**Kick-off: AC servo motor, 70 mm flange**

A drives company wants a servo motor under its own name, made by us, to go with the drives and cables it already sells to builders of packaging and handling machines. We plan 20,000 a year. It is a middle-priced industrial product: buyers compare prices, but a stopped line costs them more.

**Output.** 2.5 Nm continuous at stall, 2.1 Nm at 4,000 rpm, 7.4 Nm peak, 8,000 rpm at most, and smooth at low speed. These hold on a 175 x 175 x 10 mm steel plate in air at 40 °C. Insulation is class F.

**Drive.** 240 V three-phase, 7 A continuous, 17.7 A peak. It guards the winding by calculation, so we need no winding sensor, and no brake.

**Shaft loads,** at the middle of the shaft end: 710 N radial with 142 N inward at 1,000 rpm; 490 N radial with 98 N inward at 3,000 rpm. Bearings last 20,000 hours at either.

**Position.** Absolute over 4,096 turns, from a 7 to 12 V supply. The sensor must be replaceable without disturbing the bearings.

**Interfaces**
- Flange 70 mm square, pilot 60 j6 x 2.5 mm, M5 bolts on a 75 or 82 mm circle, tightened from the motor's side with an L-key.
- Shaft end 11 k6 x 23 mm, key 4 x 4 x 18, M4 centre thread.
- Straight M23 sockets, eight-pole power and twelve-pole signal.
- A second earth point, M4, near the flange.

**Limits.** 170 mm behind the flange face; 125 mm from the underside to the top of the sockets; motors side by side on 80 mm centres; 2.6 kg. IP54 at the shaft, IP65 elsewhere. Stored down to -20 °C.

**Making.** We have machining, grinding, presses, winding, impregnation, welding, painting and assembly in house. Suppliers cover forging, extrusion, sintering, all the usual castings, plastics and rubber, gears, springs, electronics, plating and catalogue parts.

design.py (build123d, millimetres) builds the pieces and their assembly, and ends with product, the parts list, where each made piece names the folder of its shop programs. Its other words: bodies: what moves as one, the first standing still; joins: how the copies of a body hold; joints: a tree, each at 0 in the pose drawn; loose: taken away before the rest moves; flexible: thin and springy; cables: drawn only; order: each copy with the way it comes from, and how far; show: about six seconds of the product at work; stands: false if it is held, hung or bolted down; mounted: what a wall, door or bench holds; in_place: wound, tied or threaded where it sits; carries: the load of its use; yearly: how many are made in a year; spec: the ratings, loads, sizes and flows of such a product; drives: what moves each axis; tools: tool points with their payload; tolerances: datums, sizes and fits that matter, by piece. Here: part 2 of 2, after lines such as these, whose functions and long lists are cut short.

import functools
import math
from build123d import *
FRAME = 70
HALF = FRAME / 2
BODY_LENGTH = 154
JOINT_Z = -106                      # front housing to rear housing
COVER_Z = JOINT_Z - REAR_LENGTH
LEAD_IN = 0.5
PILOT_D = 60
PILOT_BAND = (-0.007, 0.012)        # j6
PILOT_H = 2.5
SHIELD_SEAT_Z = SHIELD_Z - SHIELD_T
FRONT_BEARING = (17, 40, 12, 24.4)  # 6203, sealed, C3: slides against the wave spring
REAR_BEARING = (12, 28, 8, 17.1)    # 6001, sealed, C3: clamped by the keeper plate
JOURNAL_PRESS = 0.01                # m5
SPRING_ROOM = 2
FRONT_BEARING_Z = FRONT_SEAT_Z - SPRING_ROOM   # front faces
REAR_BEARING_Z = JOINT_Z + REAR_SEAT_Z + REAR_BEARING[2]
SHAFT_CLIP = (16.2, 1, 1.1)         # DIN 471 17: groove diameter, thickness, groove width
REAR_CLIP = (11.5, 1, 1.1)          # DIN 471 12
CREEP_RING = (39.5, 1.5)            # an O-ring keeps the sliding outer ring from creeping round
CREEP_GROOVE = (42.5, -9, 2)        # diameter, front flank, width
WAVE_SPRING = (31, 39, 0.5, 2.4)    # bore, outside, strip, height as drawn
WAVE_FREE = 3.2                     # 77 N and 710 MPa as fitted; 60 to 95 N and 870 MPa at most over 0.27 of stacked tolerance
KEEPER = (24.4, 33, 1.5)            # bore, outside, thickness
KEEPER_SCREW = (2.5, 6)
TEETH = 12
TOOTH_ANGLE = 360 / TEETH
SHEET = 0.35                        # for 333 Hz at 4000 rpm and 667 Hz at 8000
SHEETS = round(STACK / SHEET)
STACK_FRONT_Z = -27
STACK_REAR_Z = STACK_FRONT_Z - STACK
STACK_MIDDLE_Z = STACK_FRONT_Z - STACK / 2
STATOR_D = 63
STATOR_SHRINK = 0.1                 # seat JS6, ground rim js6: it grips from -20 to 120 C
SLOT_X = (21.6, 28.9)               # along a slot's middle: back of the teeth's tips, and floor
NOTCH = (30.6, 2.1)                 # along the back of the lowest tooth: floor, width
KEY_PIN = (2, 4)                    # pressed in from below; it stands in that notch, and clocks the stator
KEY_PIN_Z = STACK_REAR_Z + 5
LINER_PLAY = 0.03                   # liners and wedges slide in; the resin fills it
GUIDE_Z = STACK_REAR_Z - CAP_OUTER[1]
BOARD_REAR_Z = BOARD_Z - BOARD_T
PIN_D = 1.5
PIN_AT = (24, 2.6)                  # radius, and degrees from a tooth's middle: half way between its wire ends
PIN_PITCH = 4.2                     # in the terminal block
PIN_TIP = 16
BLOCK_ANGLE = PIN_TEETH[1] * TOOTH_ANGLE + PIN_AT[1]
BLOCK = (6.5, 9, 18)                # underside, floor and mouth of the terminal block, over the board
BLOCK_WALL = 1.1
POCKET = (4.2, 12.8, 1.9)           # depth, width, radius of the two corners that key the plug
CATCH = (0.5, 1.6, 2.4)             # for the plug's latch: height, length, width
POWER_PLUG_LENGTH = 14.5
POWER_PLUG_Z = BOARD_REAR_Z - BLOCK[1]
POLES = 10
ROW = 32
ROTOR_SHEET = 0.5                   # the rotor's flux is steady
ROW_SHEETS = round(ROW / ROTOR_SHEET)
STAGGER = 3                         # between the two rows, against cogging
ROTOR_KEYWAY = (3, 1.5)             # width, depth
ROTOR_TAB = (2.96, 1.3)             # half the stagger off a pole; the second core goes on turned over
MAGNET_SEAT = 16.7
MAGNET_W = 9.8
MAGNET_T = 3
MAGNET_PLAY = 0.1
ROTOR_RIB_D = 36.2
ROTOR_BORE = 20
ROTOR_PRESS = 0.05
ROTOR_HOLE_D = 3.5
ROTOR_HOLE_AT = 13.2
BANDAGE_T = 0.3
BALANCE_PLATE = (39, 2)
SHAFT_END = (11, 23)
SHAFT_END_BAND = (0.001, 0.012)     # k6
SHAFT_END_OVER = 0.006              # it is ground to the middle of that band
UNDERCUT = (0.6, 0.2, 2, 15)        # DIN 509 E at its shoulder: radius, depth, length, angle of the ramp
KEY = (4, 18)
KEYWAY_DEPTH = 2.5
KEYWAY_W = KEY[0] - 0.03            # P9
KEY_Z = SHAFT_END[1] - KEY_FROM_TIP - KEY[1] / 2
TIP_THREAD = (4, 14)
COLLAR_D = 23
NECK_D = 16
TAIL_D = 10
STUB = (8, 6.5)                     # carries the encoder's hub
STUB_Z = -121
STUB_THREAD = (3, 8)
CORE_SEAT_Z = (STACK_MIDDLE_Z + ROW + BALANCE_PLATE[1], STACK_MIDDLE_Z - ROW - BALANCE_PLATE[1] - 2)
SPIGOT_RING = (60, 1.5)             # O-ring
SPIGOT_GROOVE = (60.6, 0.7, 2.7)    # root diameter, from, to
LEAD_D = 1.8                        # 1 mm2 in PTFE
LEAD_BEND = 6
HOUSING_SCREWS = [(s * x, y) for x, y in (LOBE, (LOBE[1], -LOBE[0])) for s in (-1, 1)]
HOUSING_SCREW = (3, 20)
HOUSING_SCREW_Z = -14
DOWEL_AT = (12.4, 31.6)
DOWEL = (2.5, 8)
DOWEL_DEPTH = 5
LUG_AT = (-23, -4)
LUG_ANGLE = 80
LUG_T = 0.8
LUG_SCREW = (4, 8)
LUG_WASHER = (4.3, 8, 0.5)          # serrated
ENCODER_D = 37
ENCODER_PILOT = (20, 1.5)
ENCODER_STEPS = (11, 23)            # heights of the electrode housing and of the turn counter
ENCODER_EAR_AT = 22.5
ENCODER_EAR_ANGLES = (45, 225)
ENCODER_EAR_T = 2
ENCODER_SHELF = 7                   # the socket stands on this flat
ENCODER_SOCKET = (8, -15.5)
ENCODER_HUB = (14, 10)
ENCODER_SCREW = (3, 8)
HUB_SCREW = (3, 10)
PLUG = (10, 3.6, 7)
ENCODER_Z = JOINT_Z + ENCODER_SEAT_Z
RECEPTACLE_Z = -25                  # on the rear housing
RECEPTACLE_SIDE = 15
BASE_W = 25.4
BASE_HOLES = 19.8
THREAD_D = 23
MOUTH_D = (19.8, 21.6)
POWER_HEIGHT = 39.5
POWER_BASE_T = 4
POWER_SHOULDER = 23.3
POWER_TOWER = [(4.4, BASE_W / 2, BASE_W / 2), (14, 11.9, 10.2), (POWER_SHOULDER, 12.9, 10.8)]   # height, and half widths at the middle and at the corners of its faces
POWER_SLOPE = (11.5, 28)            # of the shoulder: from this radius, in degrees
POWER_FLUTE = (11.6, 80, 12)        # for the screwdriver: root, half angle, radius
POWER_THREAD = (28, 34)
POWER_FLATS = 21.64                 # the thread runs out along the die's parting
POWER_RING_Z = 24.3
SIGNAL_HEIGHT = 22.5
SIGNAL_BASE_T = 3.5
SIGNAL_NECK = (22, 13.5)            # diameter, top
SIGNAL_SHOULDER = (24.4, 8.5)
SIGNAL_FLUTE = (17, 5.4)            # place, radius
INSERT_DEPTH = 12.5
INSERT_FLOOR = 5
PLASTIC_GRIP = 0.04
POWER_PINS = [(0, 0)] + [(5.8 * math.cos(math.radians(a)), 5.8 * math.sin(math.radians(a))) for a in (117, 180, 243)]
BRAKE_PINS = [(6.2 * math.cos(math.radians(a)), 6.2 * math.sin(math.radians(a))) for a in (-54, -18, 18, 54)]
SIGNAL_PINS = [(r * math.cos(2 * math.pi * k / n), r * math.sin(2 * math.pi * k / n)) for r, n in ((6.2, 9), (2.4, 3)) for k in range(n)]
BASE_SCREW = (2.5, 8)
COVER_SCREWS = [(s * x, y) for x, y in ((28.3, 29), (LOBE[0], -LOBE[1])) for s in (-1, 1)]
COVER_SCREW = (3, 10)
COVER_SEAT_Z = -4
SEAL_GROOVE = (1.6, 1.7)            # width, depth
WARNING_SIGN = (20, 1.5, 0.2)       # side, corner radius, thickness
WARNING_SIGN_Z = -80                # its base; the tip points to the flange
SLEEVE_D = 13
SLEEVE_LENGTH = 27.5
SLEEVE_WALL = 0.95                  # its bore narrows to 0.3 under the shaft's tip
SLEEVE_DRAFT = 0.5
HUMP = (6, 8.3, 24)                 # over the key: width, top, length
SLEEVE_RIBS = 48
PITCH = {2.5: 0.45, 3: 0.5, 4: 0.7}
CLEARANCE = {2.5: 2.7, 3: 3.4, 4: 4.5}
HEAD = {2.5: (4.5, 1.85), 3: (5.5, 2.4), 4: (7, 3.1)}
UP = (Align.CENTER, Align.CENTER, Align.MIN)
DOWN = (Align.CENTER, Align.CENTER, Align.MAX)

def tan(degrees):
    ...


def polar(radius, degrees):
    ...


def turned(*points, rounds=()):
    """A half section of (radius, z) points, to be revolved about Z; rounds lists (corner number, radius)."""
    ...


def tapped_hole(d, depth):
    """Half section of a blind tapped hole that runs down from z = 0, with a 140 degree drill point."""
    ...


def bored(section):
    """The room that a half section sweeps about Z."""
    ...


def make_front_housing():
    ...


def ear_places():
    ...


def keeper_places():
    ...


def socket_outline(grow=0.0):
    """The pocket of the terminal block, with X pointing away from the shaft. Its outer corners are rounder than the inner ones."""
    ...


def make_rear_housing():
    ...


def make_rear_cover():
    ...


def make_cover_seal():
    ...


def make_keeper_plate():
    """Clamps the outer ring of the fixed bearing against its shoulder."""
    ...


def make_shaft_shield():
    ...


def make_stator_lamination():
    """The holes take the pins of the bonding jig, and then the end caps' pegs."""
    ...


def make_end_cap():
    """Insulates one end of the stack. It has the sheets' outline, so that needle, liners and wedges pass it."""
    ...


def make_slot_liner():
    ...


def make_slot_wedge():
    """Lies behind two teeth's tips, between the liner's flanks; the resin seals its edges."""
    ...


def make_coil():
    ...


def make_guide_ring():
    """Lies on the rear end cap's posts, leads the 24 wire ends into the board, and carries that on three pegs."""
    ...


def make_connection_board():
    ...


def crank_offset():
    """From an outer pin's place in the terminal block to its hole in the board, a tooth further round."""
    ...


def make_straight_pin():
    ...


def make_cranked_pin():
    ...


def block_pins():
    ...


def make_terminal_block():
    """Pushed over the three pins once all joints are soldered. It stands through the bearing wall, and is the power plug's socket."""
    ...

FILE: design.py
# ---------------------------------------------------------------- rotor

def shaft_steps():
    """Diameter, from and to of each length of the shaft, from the tip backward."""
    front_end, rear_end = FRONT_BEARING_Z - FRONT_BEARING[2], REAR_BEARING_Z - REAR_BEARING[2] - REAR_CLIP[2] - 1.5
    return [(SHAFT_END[0] + SHAFT_END_OVER, SHAFT_END[1], 0), (FRONT_BEARING[0] + JOURNAL_PRESS, 0, front_end), (COLLAR_D, front_end, CORE_SEAT_Z[0]), (ROTOR_BORE + ROTOR_PRESS, *CORE_SEAT_Z),
            (NECK_D, CORE_SEAT_Z[1], REAR_BEARING_Z), (REAR_BEARING[0] + JOURNAL_PRESS, REAR_BEARING_Z, rear_end), (TAIL_D, rear_end, STUB_Z), (STUB[0], STUB_Z, STUB_Z - STUB[1])]


def undercut_corners():
    """(radius, z) of the undercut at the shaft end's shoulder: top and foot of its ramp, and the corner that is rounded."""
    (_, depth, length, ramp), radius = UNDERCUT, (SHAFT_END[0] + SHAFT_END_OVER) / 2
    return [(radius, length), (radius - depth, length - depth / tan(ramp)), (radius - depth, 0)]


def make_shaft():
    steps = shaft_steps()
    tip, tail = steps[0][1], steps[-1][2]
    corners = [(d / 2, z) for d, *ends in steps for z in ends]
    with BuildPart() as shaft:
        revolve(turned((0, tip), corners[0], *undercut_corners(), *corners[2:], (0, tail), rounds=[(4, UNDERCUT[0])]), Axis.Z)
        lead_ins = [(d / 2, start) for d, start, _ in steps[:3]] + [(d / 2, end) for d, _, end in steps[2:]]
        chamfer([e for e in shaft.edges().filter_by(GeomType.CIRCLE) if any(math.dist((e.radius, e.arc_center.Z), at) < 0.01 for at in lead_ins)], LEAD_IN)
        for (groove, _, width), z in ((SHAFT_CLIP, FRONT_BEARING_Z), (REAR_CLIP, REAR_BEARING_Z - REAR_BEARING[2] - REAR_CLIP[2])):
            with BuildSketch(Plane.XY.offset(z)):
                Circle(COLLAR_D / 2)
                Circle(groove / 2, mode=Mode.SUBTRACT)
            extrude(amount=width, mode=Mode.SUBTRACT)
        with BuildSketch(Plane((0, ROTOR_BORE / 2 - ROTOR_KEYWAY[1], CORE_SEAT_Z[1]), x_dir=(0, 0, 1), z_dir=(0, 1, 0))):   # open at the rear
            SlotCenterPoint((ROW, 0), (STACK_MIDDLE_Z + ROW - CORE_SEAT_Z[1], 0), ROTOR_KEYWAY[0])
        extrude(amount=ROTOR_KEYWAY[0], mode=Mode.SUBTRACT)
        with BuildSketch(Plane((0, SHAFT_END[0] / 2 - KEYWAY_DEPTH, KEY_Z), x_dir=(0, 0, 1), z_dir=(0, 1, 0))):
            SlotCenterToCenter(KEY[1] - KEY[0], KEYWAY_W)
        extrude(amount=KEY[0], mode=Mode.SUBTRACT)
        for place, (d, depth) in ((Location((0, 0, tip)), TIP_THREAD), (Location((0, 0, tail), (180, 0, 0)), STUB_THREAD)):
            with Locations(place):   # centre holes to DIN 332 D
                add(bored(tapped_hole(d, depth)), mode=Mode.SUBTRACT)
                Cone(0, 0.75 * d, 0.75 * d / tan(30), align=DOWN, mode=Mode.SUBTRACT)
    return shaft.part


def rotor_outline():
    with BuildSketch() as outline:
        Circle(ROTOR_RIB_D / 2)
        with PolarLocations(MAGNET_SEAT, POLES):
            Rectangle(MAGNET_T, MAGNET_W + MAGNET_PLAY, align=(Align.MIN, Align.CENTER), mode=Mode.SUBTRACT)
    return outline.sketch


def rotor_bore():
    """The bore with the tab that runs in the shaft's keyway."""
    width, height = ROTOR_TAB
    with BuildSketch() as bore:
        Circle(ROTOR_BORE / 2)
        with PolarLocations(ROTOR_BORE / 2 - height, 1, STAGGER / 2):
            RectangleRounded(2 * height, width, 0.3, align=(Align.MIN, Align.CENTER), mode=Mode.SUBTRACT)
    return bore.sketch


def rotor_holes():
    """They lighten the core, and take the pins of the bonding jig."""
    return [polar(ROTOR_HOLE_AT, 360 * k / POLES) for k in range(0, POLES, 2)]


def make_rotor_lamination():
    with BuildPart() as sheet:
        extrude(rotor_outline() - rotor_bore(), amount=ROTOR_SHEET)
        with Locations(*rotor_holes()):
            Hole(ROTOR_HOLE_D / 2)
    return sheet.part


def make_balance_plate():
    with BuildPart() as plate:
        Cylinder(BALANCE_PLATE[0] / 2, BALANCE_PLATE[1], align=UP)
        Hole(ROTOR_BORE / 2)
    return plate.part


def make_magnet():
    with BuildPart() as magnet:
        with BuildSketch() as loaf:
            Circle(MAGNET_SEAT + MAGNET_T)
            with Locations((MAGNET_SEAT, 0)):
                Rectangle(2 * MAGNET_T, MAGNET_W, align=(Align.MIN, Align.CENTER), mode=Mode.INTERSECT)
            chamfer(loaf.vertices().group_by(Axis.X)[-1], 0.8)
        extrude(amount=ROW)
    return magnet.part


def make_bandage():
    with BuildPart() as bandage:
        Cylinder(MAGNET_SEAT + MAGNET_T + BANDAGE_T, 2 * ROW, align=UP)
        Hole(MAGNET_SEAT + MAGNET_T)
    return bandage.part


def make_key():
    with BuildPart() as key:
        with BuildSketch():
            SlotOverall(KEY[1], KEY[0])
        extrude(amount=KEY[0])
        chamfer(key.edges().filter_by(Plane.XY), 0.2)
    return key.part


def sleeve(wall):
    """The shipping cap's outside, or with a wall the room in it."""
    width, top, length = HUMP
    radius, end = SLEEVE_D / 2 - wall, SLEEVE_LENGTH - wall
    with BuildPart() as hump:
        with BuildSketch() as section:
            Rectangle(width - 2 * wall, top - wall, align=(Align.CENTER, Align.MIN))
            fillet(section.vertices().group_by(Axis.Y)[-1], 1.5 - wall)
        extrude(amount=length - wall, taper=SLEEVE_DRAFT)
        fillet(hump.edges().group_by(Axis.Z)[-1].filter_by(lambda e: e.center().Y > 1), 1.2 - wall)
    with BuildPart() as body:
        revolve(turned((0, 0), (radius, 0), (radius - end * tan(SLEEVE_DRAFT), end), (0, end), rounds=[(2, 2.6 - wall)]), Axis.Z)
        add(hump.part)
    return body.part


@functools.cache
def ribbed_sleeve():
    with BuildPart() as body:
        add(sleeve(0))
        with PolarLocations(SLEEVE_D / 2 - 0.25, SLEEVE_RIBS - 9, 90 + 5 * 360 / SLEEVE_RIBS, 360 * (SLEEVE_RIBS - 9) / SLEEVE_RIBS):
            with Locations(Location((0, 0, -0.5), (0, -SLEEVE_DRAFT, 0))):
                Cone(0.36, 0.3, SLEEVE_LENGTH - 2.5, align=UP)
        split(bisect_by=Plane.XY)
    return body.part


def make_shipping_cap():
    with BuildPart() as cap:
        add(ribbed_sleeve())
        add(sleeve(SLEEVE_WALL), mode=Mode.SUBTRACT)
    return cap.part


# ---------------------------------------------------------------- bought parts

def make_inner_ring(bore, outside, width, shoulder):
    with BuildPart() as ring:
        Cylinder(shoulder / 2, width, align=UP)
        Hole(bore / 2)
        chamfer(ring.edges().filter_by(GeomType.CIRCLE).group_by(SortBy.RADIUS)[0], 0.5)
        with Locations((0, 0, width / 2)):
            Torus((bore + outside) / 4, 0.27 * width + 0.05, mode=Mode.SUBTRACT)
    return ring.part


def make_outer_ring(bore, outside, width, shoulder):
    inner, land, outer = shoulder / 2 + 0.1, 0.42 * outside, outside / 2
    with BuildPart() as ring:
        revolve(turned((inner, 0.3), (land, 0.3), (land, 0), (outer, 0), (outer, width), (land, width), (land, width - 0.3), (inner, width - 0.3),
                       rounds=[(3, 0.5), (4, 0.5)]), Axis.Z)
        with Locations((0, 0, width / 2)):
            Torus((bore + outside) / 4, 0.27 * width)
    return ring.part


def make_circlip(groove, thickness, width):
    """DIN 471: a tapered ring with two lugs."""
    with BuildPart() as clip:
        with BuildSketch():
            with Locations((0, -width / 5)):
                Circle(groove / 2 + 0.8 * width)
            Circle(groove / 2, mode=Mode.SUBTRACT)
            eyes = [polar(groove / 2 + 0.75 * width, 90 + side * 17) for side in (-1, 1)]
            with Locations(*eyes):
                Circle(0.72 * width)
                Circle(0.33 * width, mode=Mode.SUBTRACT)
            Rectangle(2 * eyes[0][0] - 1.1 * width, groove, align=(Align.CENTER, Align.MIN), mode=Mode.SUBTRACT)
        extrude(amount=thickness)
    return clip.part


def make_wave_spring():
    bore, outside, strip, height = WAVE_SPRING
    rise = (height - strip) / 2
    rims = [Edge.make_spline([Vector(*polar(d / 2, a), rise * (1 + math.cos(math.radians(3 * a)))) for a in range(4, 357, 11)]) for d in (bore, outside)]
    with BuildPart() as spring:
        add(Solid.extrude(Face.make_surface_from_curves(*rims), (0, 0, strip)))
    return spring.part


def make_o_ring(bore, cord):
    with BuildPart() as ring:
        Torus((bore + cord) / 2, cord / 2)
    return ring.part


def make_dowel(d, length):
    with BuildPart() as pin:
        Cylinder(d / 2, length, align=UP)
        chamfer(pin.edges().filter_by(GeomType.CIRCLE), d / 10)
    return pin.part


def make_torx_screw(d, length):
    """ISO 14580 cheese head with a six-lobed socket."""
    head, high = HEAD[d]
    with BuildPart() as screw:
        revolve(turned((0, -length), (0.38 * d, -length), (d / 2, 0.12 * d - length), (d / 2, 0), (head / 2, 0), (head / 2, high), (0, high), rounds=[(5, 0.3 * d)]), Axis.Z)
        with BuildSketch(Plane.XY.offset(high)):
            Circle(0.47 * d)
            with PolarLocations(0.52 * d, 6):
                Circle(0.18 * d, mode=Mode.SUBTRACT)
        extrude(amount=-high / 2, mode=Mode.SUBTRACT)
    return screw.part


def make_cap_screw(d, length):
    """ISO 4762."""
    with BuildPart() as screw:
        revolve(turned((0, -length), (0.38 * d, -length), (d / 2, 0.12 * d - length), (d / 2, 0), (HEAD[d][0] / 2, 0), (HEAD[d][0] / 2, 0.9 * d),
                       (HEAD[d][0] / 2 - 0.08 * d, d), (0, d)), Axis.Z)
        with BuildSketch(Plane.XY.offset(d)):
            RegularPolygon(1.25, 6, major_radius=False)
        extrude(amount=-0.55 * d, mode=Mode.SUBTRACT)
    return screw.part


def make_ring_lug():
    with BuildPart() as lug:
        with BuildSketch():
            Circle(4)
            Rectangle(8, 3, align=(Align.MIN, Align.CENTER))
            Circle(2.15, mode=Mode.SUBTRACT)
        extrude(amount=LUG_T)
        with BuildSketch(Plane.YZ.offset(7)):
            with Locations((0, 1.7)):
                Circle(1.7)
                Circle(0.9, mode=Mode.SUBTRACT)
        extrude(amount=5)
    return lug.part


def make_lock_washer():
    with BuildPart() as washer:
        Cylinder(LUG_WASHER[1] / 2, LUG_WASHER[2], align=UP)
        Hole(LUG_WASHER[0] / 2)
    return washer.part


def make_warning_sign():
    """A triangle that is read from behind the motor."""
    side, radius, thick = WARNING_SIGN
    with BuildPart() as sign:
        with BuildSketch() as outline:
            Polygon((0, -side * tan(60) / 2), (side / 2, 0), (-side / 2, 0), align=None)
            fillet(outline.vertices(), radius)
        extrude(amount=thick)
    return sign.part


def make_encoder_body():
    low, high = ENCODER_STEPS
    with BuildPart() as body:
        Cylinder(ENCODER_D / 2, high, align=DOWN)
        Cylinder(ENCODER_PILOT[0] / 2 - 0.02, ENCODER_PILOT[1], align=UP)
        chamfer(body.edges().group_by(Axis.Z)[-1] + body.edges().group_by(Axis.Z)[0], LEAD_IN)
        with Locations((0, ENCODER_SHELF, -low)):
            Box(ENCODER_D, ENCODER_D, high, align=(Align.CENTER, Align.MIN, Align.MAX), mode=Mode.SUBTRACT)
        with BuildSketch():
            SlotCenterToCenter(2 * ENCODER_EAR_AT, 7, rotation=ENCODER_EAR_ANGLES[0])
            with Locations(*ear_places()):
                Circle(CLEARANCE[ENCODER_SCREW[0]] / 2, mode=Mode.SUBTRACT)
        extrude(amount=-ENCODER_EAR_T)
        # keyed socket
        with BuildSketch(Plane((ENCODER_SOCKET[0], ENCODER_SHELF, ENCODER_SOCKET[1]), x_dir=(1, 0, 0), z_dir=(0, 1, 0))):
            Rectangle(PLUG[0] + 2, PLUG[1] + 3)
            add(plug_outline(), mode=Mode.SUBTRACT)
        extrude(amount=PLUG[2] - 2.5)
        # room for the hub, its sensing disc and its screw
        hub, end = ENCODER_HUB[0] / 2 + 0.4, STUB_Z - ENCODER_Z - ENCODER_HUB[1] - 0.5
        revolve(turned((0, 2), (hub, 2), (hub, -4), (16, -4), (16, -6.5), (hub - 1.4, -6.5), (hub - 1.4, end), (3.5, end), (3.5, -high), (0, -high)), Axis.Z, mode=Mode.SUBTRACT)
    return body.part


def make_encoder_hub():
    outer, length, bore, clear = ENCODER_HUB[0] / 2, ENCODER_HUB[1], STUB[0] / 2 + 0.01, CLEARANCE[HUB_SCREW[0]] / 2
    with BuildPart() as hub:
        revolve(turned((bore, 0), (outer, 0), (outer, -3), (15.5, -3), (15.5, -4.5), (outer - 1.4, -4.5), (outer - 1.4, -length), (clear, -length),
                       (clear, -STUB[1] - 0.5), (bore, -STUB[1] - 0.5)), Axis.Z)
    return hub.part


def plug_outline(grip=0.0):
    with BuildSketch() as outline:
        Rectangle(PLUG[0] + grip, PLUG[1] + grip)
        with Locations((0, PLUG[1] / 2)):
            Rectangle(3, 1.4)
    return outline.sketch


def make_encoder_plug():
    with BuildPart() as plug:
        extrude(plug_outline(PLASTIC_GRIP), amount=PLUG[2])
        chamfer(plug.edges().group_by(Axis.Z)[0], 0.3)
    return plug.part


def make_power_plug():
    """Three spring sockets in a keyed body, with a latch at one end; z = 0 is its nose."""
    (_, floor, mouth), (high, length, width) = BLOCK, CATCH
    side, hook, top = POCKET[1] / 2 + BLOCK_WALL + 0.05, mouth - length - floor, POWER_PLUG_LENGTH
    with BuildPart() as plug:
        extrude(socket_outline(-0.05), amount=top)
        chamfer(plug.edges().group_by(Axis.Z)[0], 0.3)
        with BuildSketch(Plane.YZ.offset(-POCKET[0] / 2 + 0.1)):
            arm = side + high
            Polygon((POCKET[1] / 2 - 1, top), (POCKET[1] / 2 - 1, top - 1), (arm, top - 1), (arm, hook), (side, hook), (side, hook - 0.3), (arm, hook - 1.1), (arm + 0.7, hook - 1.1),
                    (arm + 0.7, top), align=None)
        extrude(amount=width - 0.2)
        with Locations(*block_pins()):
            Cylinder(PIN_D / 2, PIN_TIP - floor + 1, align=UP, mode=Mode.SUBTRACT)
    return plug.part


def barrel(start, thread_from, thread_to, height):
    """Half section of a receptacle's threaded barrel."""
    crest, root = THREAD_D / 2 - 0.05, THREAD_D / 2 - 0.55
    ridges = [p for k in range(round(thread_to - thread_from)) for p in ((root, thread_from + k + 0.1), (crest, thread_from + k + 0.45), (crest, thread_from + k + 0.65))]
    return turned((0, start), (crest - 0.1, start), (crest - 0.1, thread_from - 0.3), *ridges, (MOUTH_D[1] / 2, thread_to + 0.1), (MOUTH_D[1] / 2, height - 0.4),
                  (MOUTH_D[1] / 2 - 0.4, height), (0, height))


def receptacle_bore(height):
    """Half section of the way through a receptacle, with the insert's seat."""
    seat = height - INSERT_DEPTH - INSERT_FLOOR
    return turned((0, 0), (8.2, 0), (8.2, seat), (MOUTH_D[0] / 2, seat), (MOUTH_D[0] / 2, height), (0, height))


def receptacle_base(thickness):
    with BuildPart() as base:
        with BuildSketch():
            RectangleRounded(BASE_W, BASE_W, 2.6)
            with GridLocations(BASE_HOLES, BASE_HOLES, 2, 2):
                Circle(CLEARANCE[BASE_SCREW[0]] / 2, mode=Mode.SUBTRACT)
        extrude(amount=thickness)
        fillet(base.faces().sort_by(Axis.Z)[-1].outer_wire().edges(), 0.3)
        revolve(turned((9.25, 0), (11.25, 0), (11.25, 1.15), (9.25, 1.15)), Axis.Z, mode=Mode.SUBTRACT)   # groove of the base seal
    return base.part


def tower_section(z, middle, corner):
    """A square whose sides bulge from the corners to the middle."""
    with BuildSketch() as section:
        with BuildLine():
            for angle in range(0, 360, 90):
                Spline(*[Vector(p).rotate(Axis.Z, angle) for p in ((corner, -corner), (middle, 0), (corner, corner))])
        make_face()
    return Pos(0, 0, z) * section.sketch


def make_power_receptacle():
    """The tower's four faces rise flush from the base, through a waist, to a sloping shoulder."""
    (root, splay, radius), (rim, slope) = POWER_FLUTE, POWER_SLOPE
    with BuildSketch() as flute:
        walls = [Vector(root, 0) + polar(BASE_W / 3, side * splay) for side in (-1, 1)]
        Polygon((root, 0), walls[0], (BASE_W, 0), walls[1], align=None)
        fillet(flute.vertices().sort_by(Axis.X)[0], radius)
    with BuildPart() as tower:
        loft([tower_section(*row) for row in POWER_TOWER])
        with Locations((0, 0, POWER_TOWER[0][0])):
            Box(BASE_W, BASE_W, 1, align=DOWN)
        revolve(turned((rim, POWER_SHOULDER), (BASE_W, POWER_SHOULDER - (BASE_W - rim) * tan(slope)), (BASE_W, POWER_SHOULDER)), Axis.Z, mode=Mode.SUBTRACT)
        with BuildSketch():
            with PolarLocations(0, 4, 45):
                add(flute.sketch)
        extrude(amount=POWER_SHOULDER, mode=Mode.SUBTRACT)
    with BuildPart() as shell:
        add([receptacle_base(POWER_BASE_T), tower.part])
        with Locations((0, 0, POWER_SHOULDER)):   # the O-ring's groove
            Cylinder(10.05, POWER_RING_Z + 1 - POWER_SHOULDER, align=UP)
        revolve(barrel(POWER_RING_Z + 1, *POWER_THREAD, POWER_HEIGHT), Axis.Z)
        with Locations((0, 0, POWER_RING_Z + 1)), PolarLocations(POWER_FLATS / 2, 2, 90):
            Box(2, 10, 10, align=(Align.MIN, Align.CENTER, Align.MIN), mode=Mode.SUBTRACT)
        revolve(receptacle_bore(POWER_HEIGHT), Axis.Z, mode=Mode.SUBTRACT)
    return shell.part


def make_signal_receptacle():
    with BuildPart() as tower:
        for diameter, top in (SIGNAL_SHOULDER, SIGNAL_NECK):
            with Locations((0, 0, SIGNAL_BASE_T)):
                Cylinder(diameter / 2, top - SIGNAL_BASE_T, align=UP)
        chamfer(tower.edges().filter_by(GeomType.CIRCLE).group_by(SortBy.RADIUS)[-1].sort_by(Axis.Z)[-1], 0.5)
        with PolarLocations(SIGNAL_FLUTE[0], 4, 45):
            Cylinder(SIGNAL_FLUTE[1], SIGNAL_HEIGHT, align=UP, mode=Mode.SUBTRACT)
    with BuildPart() as shell:
        add([receptacle_base(SIGNAL_BASE_T), tower.part])
        revolve(barrel(SIGNAL_NECK[1], 14, 20, SIGNAL_HEIGHT), Axis.Z)
        revolve(receptacle_bore(SIGNAL_HEIGHT), Axis.Z, mode=Mode.SUBTRACT)
    return shell.part


def make_insert(pins):
    """An insulating cup with two keyways; z = 0 is its floor. pins: (diameter, places)."""
    with BuildPart() as insert:
        with Locations((0, 0, -INSERT_FLOOR)):
            Cylinder((MOUTH_D[0] + PLASTIC_GRIP) / 2, INSERT_FLOOR + INSERT_DEPTH - 0.3, align=UP)
        with BuildSketch():
            Circle(MOUTH_D[0] / 2 - 1.2)
            Rectangle(MOUTH_D[0] - 1.2, 3)
        extrude(amount=INSERT_DEPTH, mode=Mode.SUBTRACT)
        for d, places in pins:
            with Locations(*places):
                Hole((d - PLASTIC_GRIP) / 2 + 0.4)
    return insert.part


def make_contact(d, length):
    """A round pin over its crimp barrel."""
    with BuildPart() as pin:
        revolve(turned((0, -INSERT_FLOOR - 2), (d / 2 + 0.4, -INSERT_FLOOR - 2), (d / 2 + 0.4, 0), (d / 2, 0), (d / 2, length), (0, length), rounds=[(4, 0.45 * d)]), Axis.Z)
    return pin.part


# ---------------------------------------------------------------- places

SHAFT_AXIS = Plane((0, 0, HALF), x_dir=(0, 1, 0), z_dir=(1, 0, 0)).location
FLIP = Rot(180, 0, 0)
FACE_UP = Rot(-90, 0, 0)
RECEPTACLE_X = JOINT_Z + RECEPTACLE_Z
POWER_AT = Pos(RECEPTACLE_X, -RECEPTACLE_SIDE, FRAME)
SIGNAL_AT = Pos(RECEPTACLE_X, RECEPTACLE_SIDE, FRAME)
POWER_FLOOR = POWER_HEIGHT - INSERT_DEPTH
SIGNAL_FLOOR = SIGNAL_HEIGHT - INSERT_DEPTH
SHAFT_ANGLE = -25
TOOTH_PLACES = [tooth * TOOTH_ANGLE for tooth in range(TEETH)]
SLOT_PLACES = [angle + TOOTH_ANGLE / 2 for angle in TOOTH_PLACES]
ROWS = [(90 + SHAFT_ANGLE - way * STAGGER / 2, way) for way in (1, -1)]   # the cores lie back to back: angle of the first pole, and the way each faces
MAGNETS = [(row, pole) for row in range(len(ROWS)) for pole in range(POLES)]


def at(z, angle=0, spot=(0, 0)):
    """A place at station z, turned about the shaft, or off it at spot."""
    return SHAFT_AXIS * Pos(*spot, z) * Rot(0, 0, angle)


def on_core(row, z=0, pole=0):
    """A place on a rotor core, z from the middle of the rotor."""
    angle, way = ROWS[row]
    return at(STACK_MIDDLE_Z, angle + way * pole * 360 / POLES) * (Rot() if way > 0 else FLIP) * Pos(0, 0, z)


def on_block(z=0):
    """A place on the terminal block's axis, z behind the board."""
    return at(BOARD_REAR_Z - z, BLOCK_ANGLE, polar(PIN_AT[0], BLOCK_ANGLE)) * FLIP


if __name__ == "__main__":
    stator_lamination, rotor_lamination, end_cap = make_stator_lamination(), make_rotor_lamination(), make_end_cap()
    slot_liner, slot_wedge, coil = make_slot_liner(), make_slot_wedge(), make_coil()
    north_magnet, south_magnet, balance_plate = make_magnet(), make_magnet(), make_balance_plate()
    housing_screw, cover_screw, base_screw = make_cap_screw(*HOUSING_SCREW), make_torx_screw(*COVER_SCREW), make_torx_screw(*BASE_SCREW)
    encoder_screw, power_contact, small_contact = make_cap_screw(*ENCODER_SCREW), make_contact(2, INSERT_DEPTH - 1.2), make_contact(1, 6)
    base_seal, base_holes = make_o_ring(18.5, 1.5), GridLocations(BASE_HOLES, BASE_HOLES, 2, 2).locations
    cranked_pin, keeper_screw = make_cranked_pin(), make_torx_screw(*KEEPER_SCREW)
    crank_angle = math.degrees(math.atan2(crank_offset().Y, crank_offset().X))
    front_seat_z, rear_seat_z = FRONT_BEARING_Z - FRONT_BEARING[2], REAR_BEARING_Z - REAR_BEARING[2]

    assembly = Compound(children=[
        at(0) * make_front_housing(),  # Front housing-1
        at(JOINT_Z) * make_rear_housing(),  # Rear housing-1
        at(COVER_Z) * make_rear_cover(),  # Rear cover-1
        at(COVER_Z - SEAL_GROOVE[1]) * make_cover_seal(),  # Cover seal-1
        at(SHIELD_SEAT_Z) * make_shaft_shield(),  # Shaft shield-1
        at(JOINT_Z + sum(SPIGOT_GROOVE[1:]) / 2) * make_o_ring(*SPIGOT_RING),  # Housing O-ring-1
        at(JOINT_Z + DOWEL_DEPTH - DOWEL[1], spot=DOWEL_AT) * make_dowel(*DOWEL),  # Dowel-1
        at(KEY_PIN_Z, spot=(0, -NOTCH[0] - 0.1 - KEY_PIN[1])) * FACE_UP * make_dowel(*KEY_PIN),  # Key pin-1
        *[at(JOINT_Z + HOUSING_SCREW_Z, spot=spot) * FLIP * housing_screw for spot in HOUSING_SCREWS],  # Housing screw
        *[at(COVER_Z + COVER_SEAT_Z, spot=spot) * FLIP * cover_screw for spot in COVER_SCREWS],  # Cover screw
        at(WARNING_SIGN_Z, spot=(0, HALF)) * FACE_UP * make_warning_sign(),  # Warning sign-1

        *[at(STACK_REAR_Z + k * SHEET) * stator_lamination for k in range(SHEETS)],  # Stator lamination
        *[place * end_cap for place in (at(STACK_FRONT_Z), at(STACK_REAR_Z, 180) * FLIP)],  # End cap
        *[at(STACK_MIDDLE_Z, angle) * slot_liner for angle in SLOT_PLACES],  # Slot liner
        *[at(STACK_REAR_Z, angle) * coil for angle in TOOTH_PLACES],  # Coil
        *[at(STACK_MIDDLE_Z, angle) * Plane.YZ.offset(SLOT_X[0] + LINER_PLAY).location * slot_wedge for angle in SLOT_PLACES],  # Slot wedge
        at(GUIDE_Z) * make_guide_ring(),  # Guide ring-1
        at(BOARD_REAR_Z) * make_connection_board(),  # Connection board-1
        on_block() * make_straight_pin(),  # Straight pin-1
        *[on_block() * Pos(0, side * PIN_PITCH) * Rot(0, 0, side * crank_angle) * cranked_pin for side in (1, -1)],  # Cranked pin
        on_block() * make_terminal_block(),  # Terminal block-1
        on_block(BLOCK[1]) * make_power_plug(),  # Power plug-1

        at(0, SHAFT_ANGLE) * make_shaft(),  # Shaft-1
        *[on_core(row, k * ROTOR_SHEET) * rotor_lamination for row in range(len(ROWS)) for k in range(ROW_SHEETS)],  # Rotor lamination
        *[on_core(row, pole=pole) * north_magnet for row, pole in MAGNETS[0::2]],  # Magnet north
        *[on_core(row, pole=pole) * south_magnet for row, pole in MAGNETS[1::2]],  # Magnet south
        at(STACK_MIDDLE_Z - ROW) * make_bandage(),  # Bandage-1
        *[on_core(row, ROW) * balance_plate for row in range(len(ROWS))],  # Balance plate
        at(KEY_Z, SHAFT_ANGLE) * Pos(0, SHAFT_END[0] / 2 - KEYWAY_DEPTH) * FACE_UP * Rot(0, 0, 90) * make_key(),  # Key-1
        at(0, SHAFT_ANGLE) * make_shipping_cap(),  # Shipping cap-1

        at(front_seat_z) * make_outer_ring(*FRONT_BEARING),  # Front bearing outer-1
        at(front_seat_z) * make_inner_ring(*FRONT_BEARING),  # Front bearing inner-1
        at(FRONT_BEARING_Z) * make_circlip(*SHAFT_CLIP[:2], 2.3),  # Shaft circlip-1
        at(FRONT_BEARING_Z + (SPRING_ROOM - WAVE_SPRING[3]) / 2) * make_wave_spring(),  # Wave spring-1
        at(CREEP_GROOVE[1] - CREEP_GROOVE[2] / 2) * make_o_ring(*CREEP_RING),  # Bearing O-ring-1
        at(rear_seat_z) * make_outer_ring(*REAR_BEARING),  # Rear bearing outer-1
        at(rear_seat_z) * make_inner_ring(*REAR_BEARING),  # Rear bearing inner-1
        at(rear_seat_z - REAR_CLIP[1]) * make_circlip(*REAR_CLIP[:2], 1.8),  # Rear circlip-1
        at(REAR_BEARING_Z) * make_keeper_plate(),  # Keeper plate-1
        *[at(REAR_BEARING_Z + KEEPER[2], spot=spot) * keeper_screw for spot in keeper_places()],  # Keeper screw

        at(ENCODER_Z) * make_encoder_body(),  # Encoder body-1
        at(STUB_Z) * make_encoder_hub(),  # Encoder hub-1
        *[at(ENCODER_Z - ENCODER_EAR_T, spot=spot) * FLIP * encoder_screw for spot in ear_places()],  # Encoder screw
        at(STUB_Z - ENCODER_HUB[1]) * FLIP * make_cap_screw(*HUB_SCREW),  # Hub screw-1
        at(ENCODER_Z + ENCODER_SOCKET[1], spot=(ENCODER_SOCKET[0], ENCODER_SHELF)) * FACE_UP * make_encoder_plug(),  # Encoder plug-1
        at(ENCODER_Z, LUG_ANGLE, LUG_AT) * FLIP * make_ring_lug(),  # Earth lug-1
        at(ENCODER_Z - LUG_T, spot=LUG_AT) * FLIP * make_lock_washer(),  # Lock washer-1
        at(ENCODER_Z - LUG_T - LUG_WASHER[2], spot=LUG_AT) * FLIP * make_torx_screw(*LUG_SCREW),  # Earth screw-1

        POWER_AT * make_power_receptacle(),  # Power receptacle-1
        POWER_AT * Pos(0, 0, POWER_FLOOR) * make_insert([(2, POWER_PINS), (1, BRAKE_PINS)]),  # Power insert-1
        *[POWER_AT * Pos(*spot, POWER_FLOOR) * power_contact for spot in POWER_PINS],  # Power contact
        *[POWER_AT * Pos(*spot, POWER_FLOOR) * small_contact for spot in BRAKE_PINS],  # Spare contact
        POWER_AT * Pos(0, 0, POWER_RING_Z) * make_o_ring(20, 1.7),  # Plug O-ring-1
        SIGNAL_AT * make_signal_receptacle(),  # Signal receptacle-1
        SIGNAL_AT * Pos(0, 0, SIGNAL_FLOOR) * make_insert([(1, SIGNAL_PINS)]),  # Signal insert-1
        *[SIGNAL_AT * Pos(*spot, SIGNAL_FLOOR) * small_contact for spot in SIGNAL_PINS],  # Signal contact
        *[place * Pos(0, 0, 0.55) * base_seal for place in (POWER_AT, SIGNAL_AT)],  # Base O-ring
        *[place * Pos(0, 0, t) * hole * base_screw for place, t in ((POWER_AT, POWER_BASE_T), (SIGNAL_AT, SIGNAL_BASE_T)) for hole in base_holes],  # Base screw
    ])


def copies(piece, count, first=1):
    return [f"{piece}-{k}" for k in range(first, first + count)]


def put(names, way, travel):
    return {"put": [names] if isinstance(names, str) else names, "from": way, "travel": travel}


def torx_screw(d, length):
    return {"bought": f"ISO 14580 M{d}x{length} Torx cheese head screw", "material": "steel", "finish": "zinc steel",
            "threads": [{"male": True, "d": d, "pitch": PITCH[d], "from": [0, 0, 0], "to": [0, 0, -length]}]}


def lead(d, colour, *points):
    """A fixed wire through (x, y, height above the shaft, direction) points."""
    return {"d": d, "finish": colour, "through": [["frame", [x, y, HALF + z], way] for x, y, z, way in points]}


FORE, AFT, ABOVE = [1, 0, 0], [-1, 0, 0], [0, 0, 1]
STATOR_PACK = copies("Stator lamination", SHEETS)
ROTOR_PACKS = [copies("Rotor lamination", ROW_SHEETS, row * ROW_SHEETS + 1) for row in range(len(ROWS))]
LINERS, COILS, WEDGES = (copies(piece, TEETH) for piece in ("Slot liner", "Coil", "Slot wedge"))
POWER_UNIT = ["Power receptacle-1", "Power insert-1", *copies("Power contact", 4), *copies("Spare contact", 4), "Plug O-ring-1", "Base O-ring-1"]
SIGNAL_UNIT = ["Signal receptacle-1", "Signal insert-1", *copies("Signal contact", 12), "Base O-ring-2"]
POWER_NAME = "M23 power receptacle, straight, 8 pins, 630 V 30 A"
SIGNAL_NAME = "M23 signal receptacle, straight, 12 pins, 160 V 7 A"
ENCODER_NAME = "capacitive multiturn kit encoder 37 mm, 16 sin/cos periods, 4096 turns, 7-12 V 50 mA"
CRIMP_Z = HALF + POWER_FLOOR - INSERT_FLOOR - 2
MAGNET_NAMES = [f"Magnet {('north', 'south')[k % 2]}-{k // 2 + 1}" for k in range(len(MAGNETS))]
PHASE_PINS = ["Cranked pin-1", "Straight pin-1", "Cranked pin-2"]


def magnet(pole):
    return {"bought": f"NdFeB N42SH loaf magnet 32 x 9.8 x 3, {pole} pole on the crown", "material": "neodymium", "finish": "nickel", "grams": 6.4}


def phase_lead(phase, colour):
    """From the power plug, in one bend, up the port to a power contact; it swings aft as the plug is drawn."""
    (pin_x, pin_y), station = POWER_PINS[phase + 1], POWER_PLUG_Z - POWER_PLUG_LENGTH
    side, height, _ = Vector(PIN_AT[0], (phase - 1) * PIN_PITCH).rotate(Axis.Z, BLOCK_ANGLE)
    return lead(LEAD_D, colour, (station, side, height, AFT), (station - LEAD_BEND, side, height + LEAD_BEND, ABOVE), (RECEPTACLE_X + pin_x, pin_y - RECEPTACLE_SIDE, CRIMP_Z, ABOVE))


product = {
    "name": "AC servo motor, 70 mm flange, 2.5 Nm",
    "yearly": 20000,
    "pieces": {
        "Front housing": {"folder": "front_housing", "material": "aluminium A380", "finish": "#1b1b1e paint"},
        "Rear housing": {"folder": "rear_housing", "material": "aluminium A380", "finish": "#1b1b1e paint"},
        "Rear cover": {"folder": "rear_cover", "material": "aluminium A380", "finish": "#1b1b1e paint"},
        "Cover seal": {"folder": "cover_seal", "material": "rubber FKM", "finish": "black rubber"},
        "Shaft shield": {"folder": "shaft_shield", "material": "aluminium 6061-T6", "finish": "aluminium"},
        "Keeper plate": {"folder": "keeper_plate", "material": "steel DC01", "finish": "zinc steel"},
        "Stator lamination": {"folder": "stator_lamination", "material": "electrical steel M270-35A", "finish": "steel"},
        "End cap": {"folder": "end_cap", "material": "PPS-GF40", "finish": "#e6e0cc plastic"},   # caps, liners, wedges and guide ring bear class F, 155 C; PPS is V0 without additives
        "Slot liner": {"folder": "slot_liner", "material": "aramid paper", "finish": "white plastic", "flexible": True},
        "Coil": {"folder": "coil", "material": "copper", "finish": "copper", "flexible": True},   # enamelled, and pliable only until the resin sets
        "Slot wedge": {"folder": "slot_wedge", "material": "aramid paper", "finish": "white plastic"},
        "Guide ring": {"folder": "guide_ring", "material": "PPS-GF40", "finish": "#e6e0cc plastic"},
        "Connection board": {"folder": "connection_board", "material": "FR4", "finish": "green plastic"},
        "Straight pin": {"folder": "straight_pin", "material": "brass C260", "finish": "tin"},
        "Cranked pin": {"folder": "cranked_pin", "material": "brass C260", "finish": "tin"},
        "Terminal block": {"folder": "terminal_block", "material": "PBT-GF30 V0", "finish": "#e6e0cc plastic"},
        "Shaft": {"folder": "shaft", "material": "steel C45", "finish": "steel"},
        "Rotor lamination": {"folder": "rotor_lamination", "material": "electrical steel M400-50A", "finish": "steel"},
        "Balance plate": {"folder": "balance_plate", "material": "aluminium 5052-H32", "finish": "aluminium"},
        "Shipping cap": {"folder": "shipping_cap", "material": "LDPE", "finish": "#d8dc2c plastic", "flexible": True},
        "Magnet north": magnet("north"),
        "Magnet south": magnet("south"),
        "Bandage": {"bought": "glass-fibre banding tape 0.3, class F resin", "material": "glass fibre tape", "finish": "#c9b36a plastic", "grams": 4.5},
        "Key": {"bought": "DIN 6885 A 4x4x18 parallel key", "material": "steel", "finish": "steel", "grams": 2.1},
        "Front bearing outer": {"bought": "BEARING 6203", "grams": 47},
        "Front bearing inner": {"bought": "BEARING 6203", "grams": 18},
        "Rear bearing outer": {"bought": "BEARING 6001", "grams": 15},
        "Rear bearing inner": {"bought": "BEARING 6001", "grams": 6},
        "Shaft circlip": {"bought": "DIN 471 17x1 circlip", "material": "spring steel", "finish": "blackened steel", "flexible": True, "grams": 0.8},
        "Rear circlip": {"bought": "DIN 471 12x1 circlip", "material": "spring steel", "finish": "blackened steel", "flexible": True, "grams": 0.5},
        "Wave spring": {"bought": f"gap-type wave spring 39 x 31 x 0.5, 17-7 PH, {WAVE_FREE} free, 77 N at {SPRING_ROOM}", "material": "stainless spring steel 301", "finish": "steel", "flexible": True, "grams": 1.7},
        "Bearing O-ring": {"bought": "ORING 39.5x1.5", "material": "rubber FKM"},
        "Housing O-ring": {"bought": "ORING 60x1.5", "material": "rubber FKM"},
        "Dowel": {"bought": "ISO2338 2.5x8"},
        "Key pin": {"bought": "ISO2338 2x4"},
        "Housing screw": {"bought": "ISO4762 M3x20"},
        "Encoder screw": {"bought": "ISO4762 M3x8"},
        "Hub screw": {"bought": "ISO4762 M3x10"},
        "Cover screw": torx_screw(*COVER_SCREW),
        "Base screw": torx_screw(*BASE_SCREW),
        "Keeper screw": torx_screw(*KEEPER_SCREW),
        "Earth screw": torx_screw(*LUG_SCREW),
        "Lock washer": {"bought": "DIN 6798 A 4.3 serrated lock washer", "material": "spring steel", "finish": "zinc steel", "grams": 0.14},
        "Earth lug": {"bought": "DIN 46234 4-1 ring terminal", "material": "copper", "finish": "tin", "grams": 0.6},
        "Warning sign": {"bought": "hot-surface sign ISO 7010 W017, 20 mm, black on yellow polyester film, self-adhesive, 150 C", "material": "plastic", "finish": "#f2c200 plastic", "grams": 0.05},
        "Encoder body": {"bought": ENCODER_NAME, "material": "plastic", "finish": "#2d5f9a plastic", "grams": 32},
        "Encoder hub": {"bought": ENCODER_NAME, "material": "aluminium", "finish": "aluminium", "grams": 6},
        "Encoder plug": {"bought": "keyed 8-way crimp plug, 2 mm pitch, 130 C", "material": "PA6-GF30 V0", "finish": "white plastic", "grams": 0.4},
        "Power plug": {"bought": "keyed latching 3-way crimp plug for 1.5 mm pins, 4.2 mm pitch, 400 V 20 A, 130 C", "material": "PA6-GF30 V0", "finish": "white plastic", "grams": 1.6},
        "Power receptacle": {"bought": POWER_NAME, "material": "zinc", "finish": "nickel", "grams": 52},
        "Power insert": {"bought": POWER_NAME, "material": "PA6", "finish": "#c4bfb2 plastic", "grams": 3},
        "Power contact": {"bought": POWER_NAME, "material": "brass", "finish": "gold", "grams": 0.65},
        "Spare contact": {"bought": POWER_NAME, "material": "brass", "finish": "gold", "grams": 0.2},
        "Plug O-ring": {"bought": POWER_NAME, "material": "rubber FKM", "finish": "black rubber", "grams": 0.3},
        "Signal receptacle": {"bought": SIGNAL_NAME, "material": "zinc", "finish": "nickel", "grams": 19},
        "Signal insert": {"bought": SIGNAL_NAME, "material": "PA6", "finish": "#c4bfb2 plastic", "grams": 3},
        "Signal contact": {"bought": SIGNAL_NAME, "material": "brass", "finish": "gold", "grams": 0.2},
        "Base O-ring": {"bought": "ORING 18.5x1.5", "material": "rubber FKM"},
    },
    "bodies": {
        "frame": ["Front housing-1"],
        "rotor": ["Shaft-1", *ROTOR_PACKS[0], *ROTOR_PACKS[1], *MAGNET_NAMES, "Bandage-1", *copies("Balance plate", 2), "Key-1",
                  "Front bearing inner-1", "Rear bearing inner-1", "Shaft circlip-1", "Rear circlip-1", "Encoder hub-1", "Hub screw-1"],
        "cap": ["Shipping cap-1"],
    },
    "joints": [
        {"name": "shaft", "type": "hinge", "on": "frame", "moves": "rotor", "at": [0, 0, HALF], "axis": FORE},
        {"name": "shipping cap", "type": "slide", "on": "rotor", "moves": "cap", "at": [0, 0, HALF], "axis": FORE, "range": [0, 40], "loose": True},
    ],
    # 96 turns a phase, magnets at 100 C: 0.45 Nm/A, 27 V per 1000 rpm and 1.2 ohm; 2.5 Nm at 5.5 A and 7.6 Nm at 17.7 A; 8000 rpm at most.
    # Heat: 83 W of copper loss at stall; 63 W of copper, 24 W of iron and magnet loss and 6 W of friction at 900 W; 70 W of iron loss idling at 8000 rpm.
    "drives": [{"joint": "shaft", "by": ["Coil-1", "Magnet north-1"], "rated": 2.5, "peak": 7.4, "speed": 48000, "brake": False}],
    "tools": [{"on": "Shaft-1", "at": [SHAFT_END[1] / 2, 0, HALF], "payload_kg": 50}],
    "joins": [
        # the sheets carry an epoxy bonding varnish, class H; each stack is cured under pressure in a jig, at 200 C
        *[[a, b, "glue"] for sheets in (STATOR_PACK, *ROTOR_PACKS) for a, b in zip(sheets, sheets[1:])],
        # the impregnating resin bonds stack, caps, liners, coils and wedges into one; each piece is listed with one neighbour
        ["End cap-1", STATOR_PACK[-1], "glue"],
        ["End cap-2", STATOR_PACK[0], "glue"],
        *[[name, "End cap-1", "glue"] for name in LINERS + COILS + WEDGES],
        *[["Guide ring-1", name, "glue"] for name in ("End cap-2", "Connection board-1")],
        ["Terminal block-1", "Connection board-1", "glue"],
        *[[name, "Connection board-1", "solder"] for name in COILS + PHASE_PINS],
        *[[name, "Terminal block-1", "press"] for name in PHASE_PINS],
        ["Power plug-1", "Terminal block-1", "snap"],
        [STATOR_PACK[SHEETS // 2], "Front housing-1", "press"],
        *[[sheets[0], "Shaft-1", "press"] for sheets in ROTOR_PACKS],
        *[[name, ROTOR_PACKS[row][ROW_SHEETS // 2], "magnet"] for name, (row, _) in zip(MAGNET_NAMES, MAGNETS)],
        *[["Bandage-1", name, "glue"] for name in MAGNET_NAMES],
        *[[name, sheets[-1], "glue"] for name, sheets in zip(copies("Balance plate", 2), ROTOR_PACKS)],
        *[[name, "Shaft-1", "press"] for name in ("Balance plate-1", "Balance plate-2", "Front bearing inner-1", "Rear bearing inner-1", "Key-1")],
        *[[name, "Front housing-1", "press"] for name in ("Key pin-1", "Shaft shield-1")],
        ["Encoder plug-1", "Encoder body-1", "press"],
        ["Warning sign-1", "Front housing-1", "glue"],
        *[[name, "Power insert-1", "press"] for name in ("Power receptacle-1", *copies("Power contact", 4), *copies("Spare contact", 4))],
        *[[name, "Signal insert-1", "press"] for name in ("Signal receptacle-1", *copies("Signal contact", 12))],
    ],
    # Rails, both from the external drive, which has the fuses, limits the current and stops the motor by cutting its output:
    #   240 V three-phase, 5.5 A, 17.7 A peak: power contacts (30 A) - leads U, V, W (1 mm2 PTFE) - keyed plug (20 A) - three pins - connection board - 12 coils in star
    #   earth: middle power contact - green-yellow lead - ring lug and serrated washer on the rear housing - bare joint faces to front housing and cover;
    #   a second point is the bare pad with the M4 thread behind the flange
    #   7 to 12 V, 50 mA: signal contacts - eight-wire harness (supply, return, sine, cosine, their references, data pair) - keyed plug - encoder
    # There is no brake or fan. The drive guards the winding by a thermal model, from the data in the encoder, so there is no winding sensor.
    "cables": [
        *[phase_lead(phase, f"{colour} plastic") for phase, colour in enumerate(("black", "brown", "grey"))],
        lead(LEAD_D, "#9cc41e plastic", (ENCODER_Z - 1.7, *(Vector(LUG_AT) + polar(11, LUG_ANGLE)).to_tuple()[:2], [0, *polar(1, LUG_ANGLE)]),
             (RECEPTACLE_X + 2, -RECEPTACLE_SIDE - 6, HALF - 14, ABOVE), (RECEPTACLE_X + 2, -RECEPTACLE_SIDE - 3, HALF - 2, ABOVE), (RECEPTACLE_X, -RECEPTACLE_SIDE, CRIMP_Z, ABOVE)),
        lead(3, "grey plastic", (ENCODER_Z + ENCODER_SOCKET[1], ENCODER_SOCKET[0], ENCODER_SHELF + PLUG[2], ABOVE),
             (RECEPTACLE_X, RECEPTACLE_SIDE, HALF + SIGNAL_FLOOR - INSERT_FLOOR - 2, ABOVE)),
    ],
    "order": [
        put("Front housing-1", ABOVE, 10),
        put("Key pin-1", [0, 0, -1], 10),   # to a stop in the bore, sealed with retaining compound
        put("Bearing O-ring-1", AFT, 110),
        {"group": "stator", "steps": [
            *[put(name, FORE, 3) for name in STATOR_PACK],
            put("End cap-1", FORE, 15),
            put("End cap-2", AFT, 15),
            put(LINERS, FORE, 80),
            *[{"put": [name], "in_place": "wound"} for name in COILS],
            put(WEDGES, FORE, 80),
            put("Guide ring-1", AFT, 10),
            {"group": "board", "steps": [put("Connection board-1", ABOVE, 10), put(PHASE_PINS, AFT, 10)]},   # the pins are soldered in a jig, from the coil side
            put("@board", AFT, 10),
            put("Terminal block-1", AFT, 20),
        ]},
        put("@stator", AFT, 95),   # impregnated and cured in its jig; the housing is at 180 C
        put("Wave spring-1", AFT, 125),
        put("Shaft shield-1", FORE, 30),
        put("Dowel-1", AFT, 10),
        {"group": "rotor", "steps": [
            put("Shaft-1", ABOVE, 10),
            put("Balance plate-1", AFT, 110),
            *[step for row, sheets in enumerate(ROTOR_PACKS) for step in (
                {"group": f"core {row + 1}", "steps": [put(name, [ROWS[row][1], 0, 0], 3) for name in sheets]},
                put(f"@core {row + 1}", AFT, 105))],
            *[put(name, [0, *polar(1, ROWS[row][0] + ROWS[row][1] * pole * 360 / POLES)], 10) for name, (row, pole) in zip(MAGNET_NAMES, MAGNETS)],
            put("Balance plate-2", AFT, 45),
            {"put": ["Bandage-1"], "in_place": "wound"},
            put(["Front bearing outer-1", "Front bearing inner-1"], FORE, 45),   # after balancing
            put("Shaft circlip-1", FORE, 30),
            {"group": "end shield", "steps": [
                put("Rear housing-1", ABOVE, 10),
                put("Housing O-ring-1", FORE, 10),
                put(["Rear bearing outer-1", "Rear bearing inner-1"], FORE, 20),
                put("Keeper plate-1", FORE, 15),
                put(copies("Keeper screw", 3), FORE, 20),
            ]},
            put("@end shield", AFT, 35),   # a sleeve through the encoder's register presses on the inner ring
            put("Rear circlip-1", AFT, 35),
        ]},
        put("@rotor", AFT, 140),   # between centres, so that the magnets can't strike the bore
        put(copies("Housing screw", 4), AFT, 50),
        put(["Base O-ring-1", "Base O-ring-2"], ABOVE, 10),
        put(POWER_UNIT[:-1], ABOVE, 20),   # each receptacle comes with its leads crimped on; plugs and lug go through the ports first
        put(SIGNAL_UNIT[:-1], ABOVE, 20),
        put(copies("Base screw", 8), ABOVE, 45),
        put("Power plug-1", AFT, 10),
        put("Earth lug-1", AFT, 30),
        put("Lock washer-1", AFT, 30),
        put("Earth screw-1", AFT, 35),
        put(["Encoder body-1", "Encoder hub-1"], AFT, 35),
        put([*copies("Encoder screw", 2), "Hub screw-1"], AFT, 35),
        {"put": ["Encoder plug-1"], "path": [[0, 0, 6], [-20, 0, 0]]},
        {"group": "cover", "steps": [put("Rear cover-1", ABOVE, 10), put("Cover seal-1", FORE, 10)]},
        put("@cover", AFT, 15),
        put(copies("Cover screw", 4), AFT, 15),
        put("Warning sign-1", ABOVE, 10),   # it wouldn't stand the heat of the shrink fit
        put("Key-1", [0, *polar(1, 90 + SHAFT_ANGLE)], 10),
        put("Shipping cap-1", FORE, 30),
    ],
    "show": [
        {"move": {"shipping cap": 40}, "seconds": 1},
        {"move": {"shaft": 90}, "seconds": 0.6},
        {"move": {"shaft": -180}, "seconds": 0.9},
        {"move": {"shaft": 1080}, "seconds": 2.2},
        {"move": {"shaft": 0}, "seconds": 1.6},
    ],
    "tolerances": {   # pilot, shaft end and the two faces of the shrink fit; the rim is ground on the cured stack
        "Front housing": {"features": [{"at": [(STATOR_D - STATOR_SHRINK) / 2, 0, STACK_MIDDLE_Z], "size": "JS6"}, {"at": [PILOT_D / 2, 0, PILOT_H / 2], "size": list(PILOT_BAND)}]},
        "Shaft": {"features": [{"at": [SHAFT_END[0] / 2, 0, KEY_Z], "size": [round(limit - SHAFT_END_OVER, 3) for limit in SHAFT_END_BAND]}]},
        "Stator lamination": {"features": [{"at": [0, STATOR_D / 2, SHEET / 2], "size": "js6"}]},
    },
    "stands": False,
    "mounted": ["Front housing-1"],
    "carries": [{"on": ["Shaft-1"], "newtons": 710}],
    "spec": {
        "size": [BODY_LENGTH + SLEEVE_LENGTH, FRAME, FRAME + POWER_HEIGHT], "grams": 2300, "volts": 240, "watts": 900, "ip": 54,
        "mates": [["Front housing-1", "PCD 82"], ["Shaft-1", "M4"]],
        "loads": [{"on": "Shaft-1", "newtons": 710, "way": [0, 0, -1], "at": [SHAFT_END[1] / 2, 0, HALF]}, {"on": "Shaft-1", "newtons": 142, "way": AFT},
                  {"joint": "shaft", "newton_metres": 7.4}],
    },
}
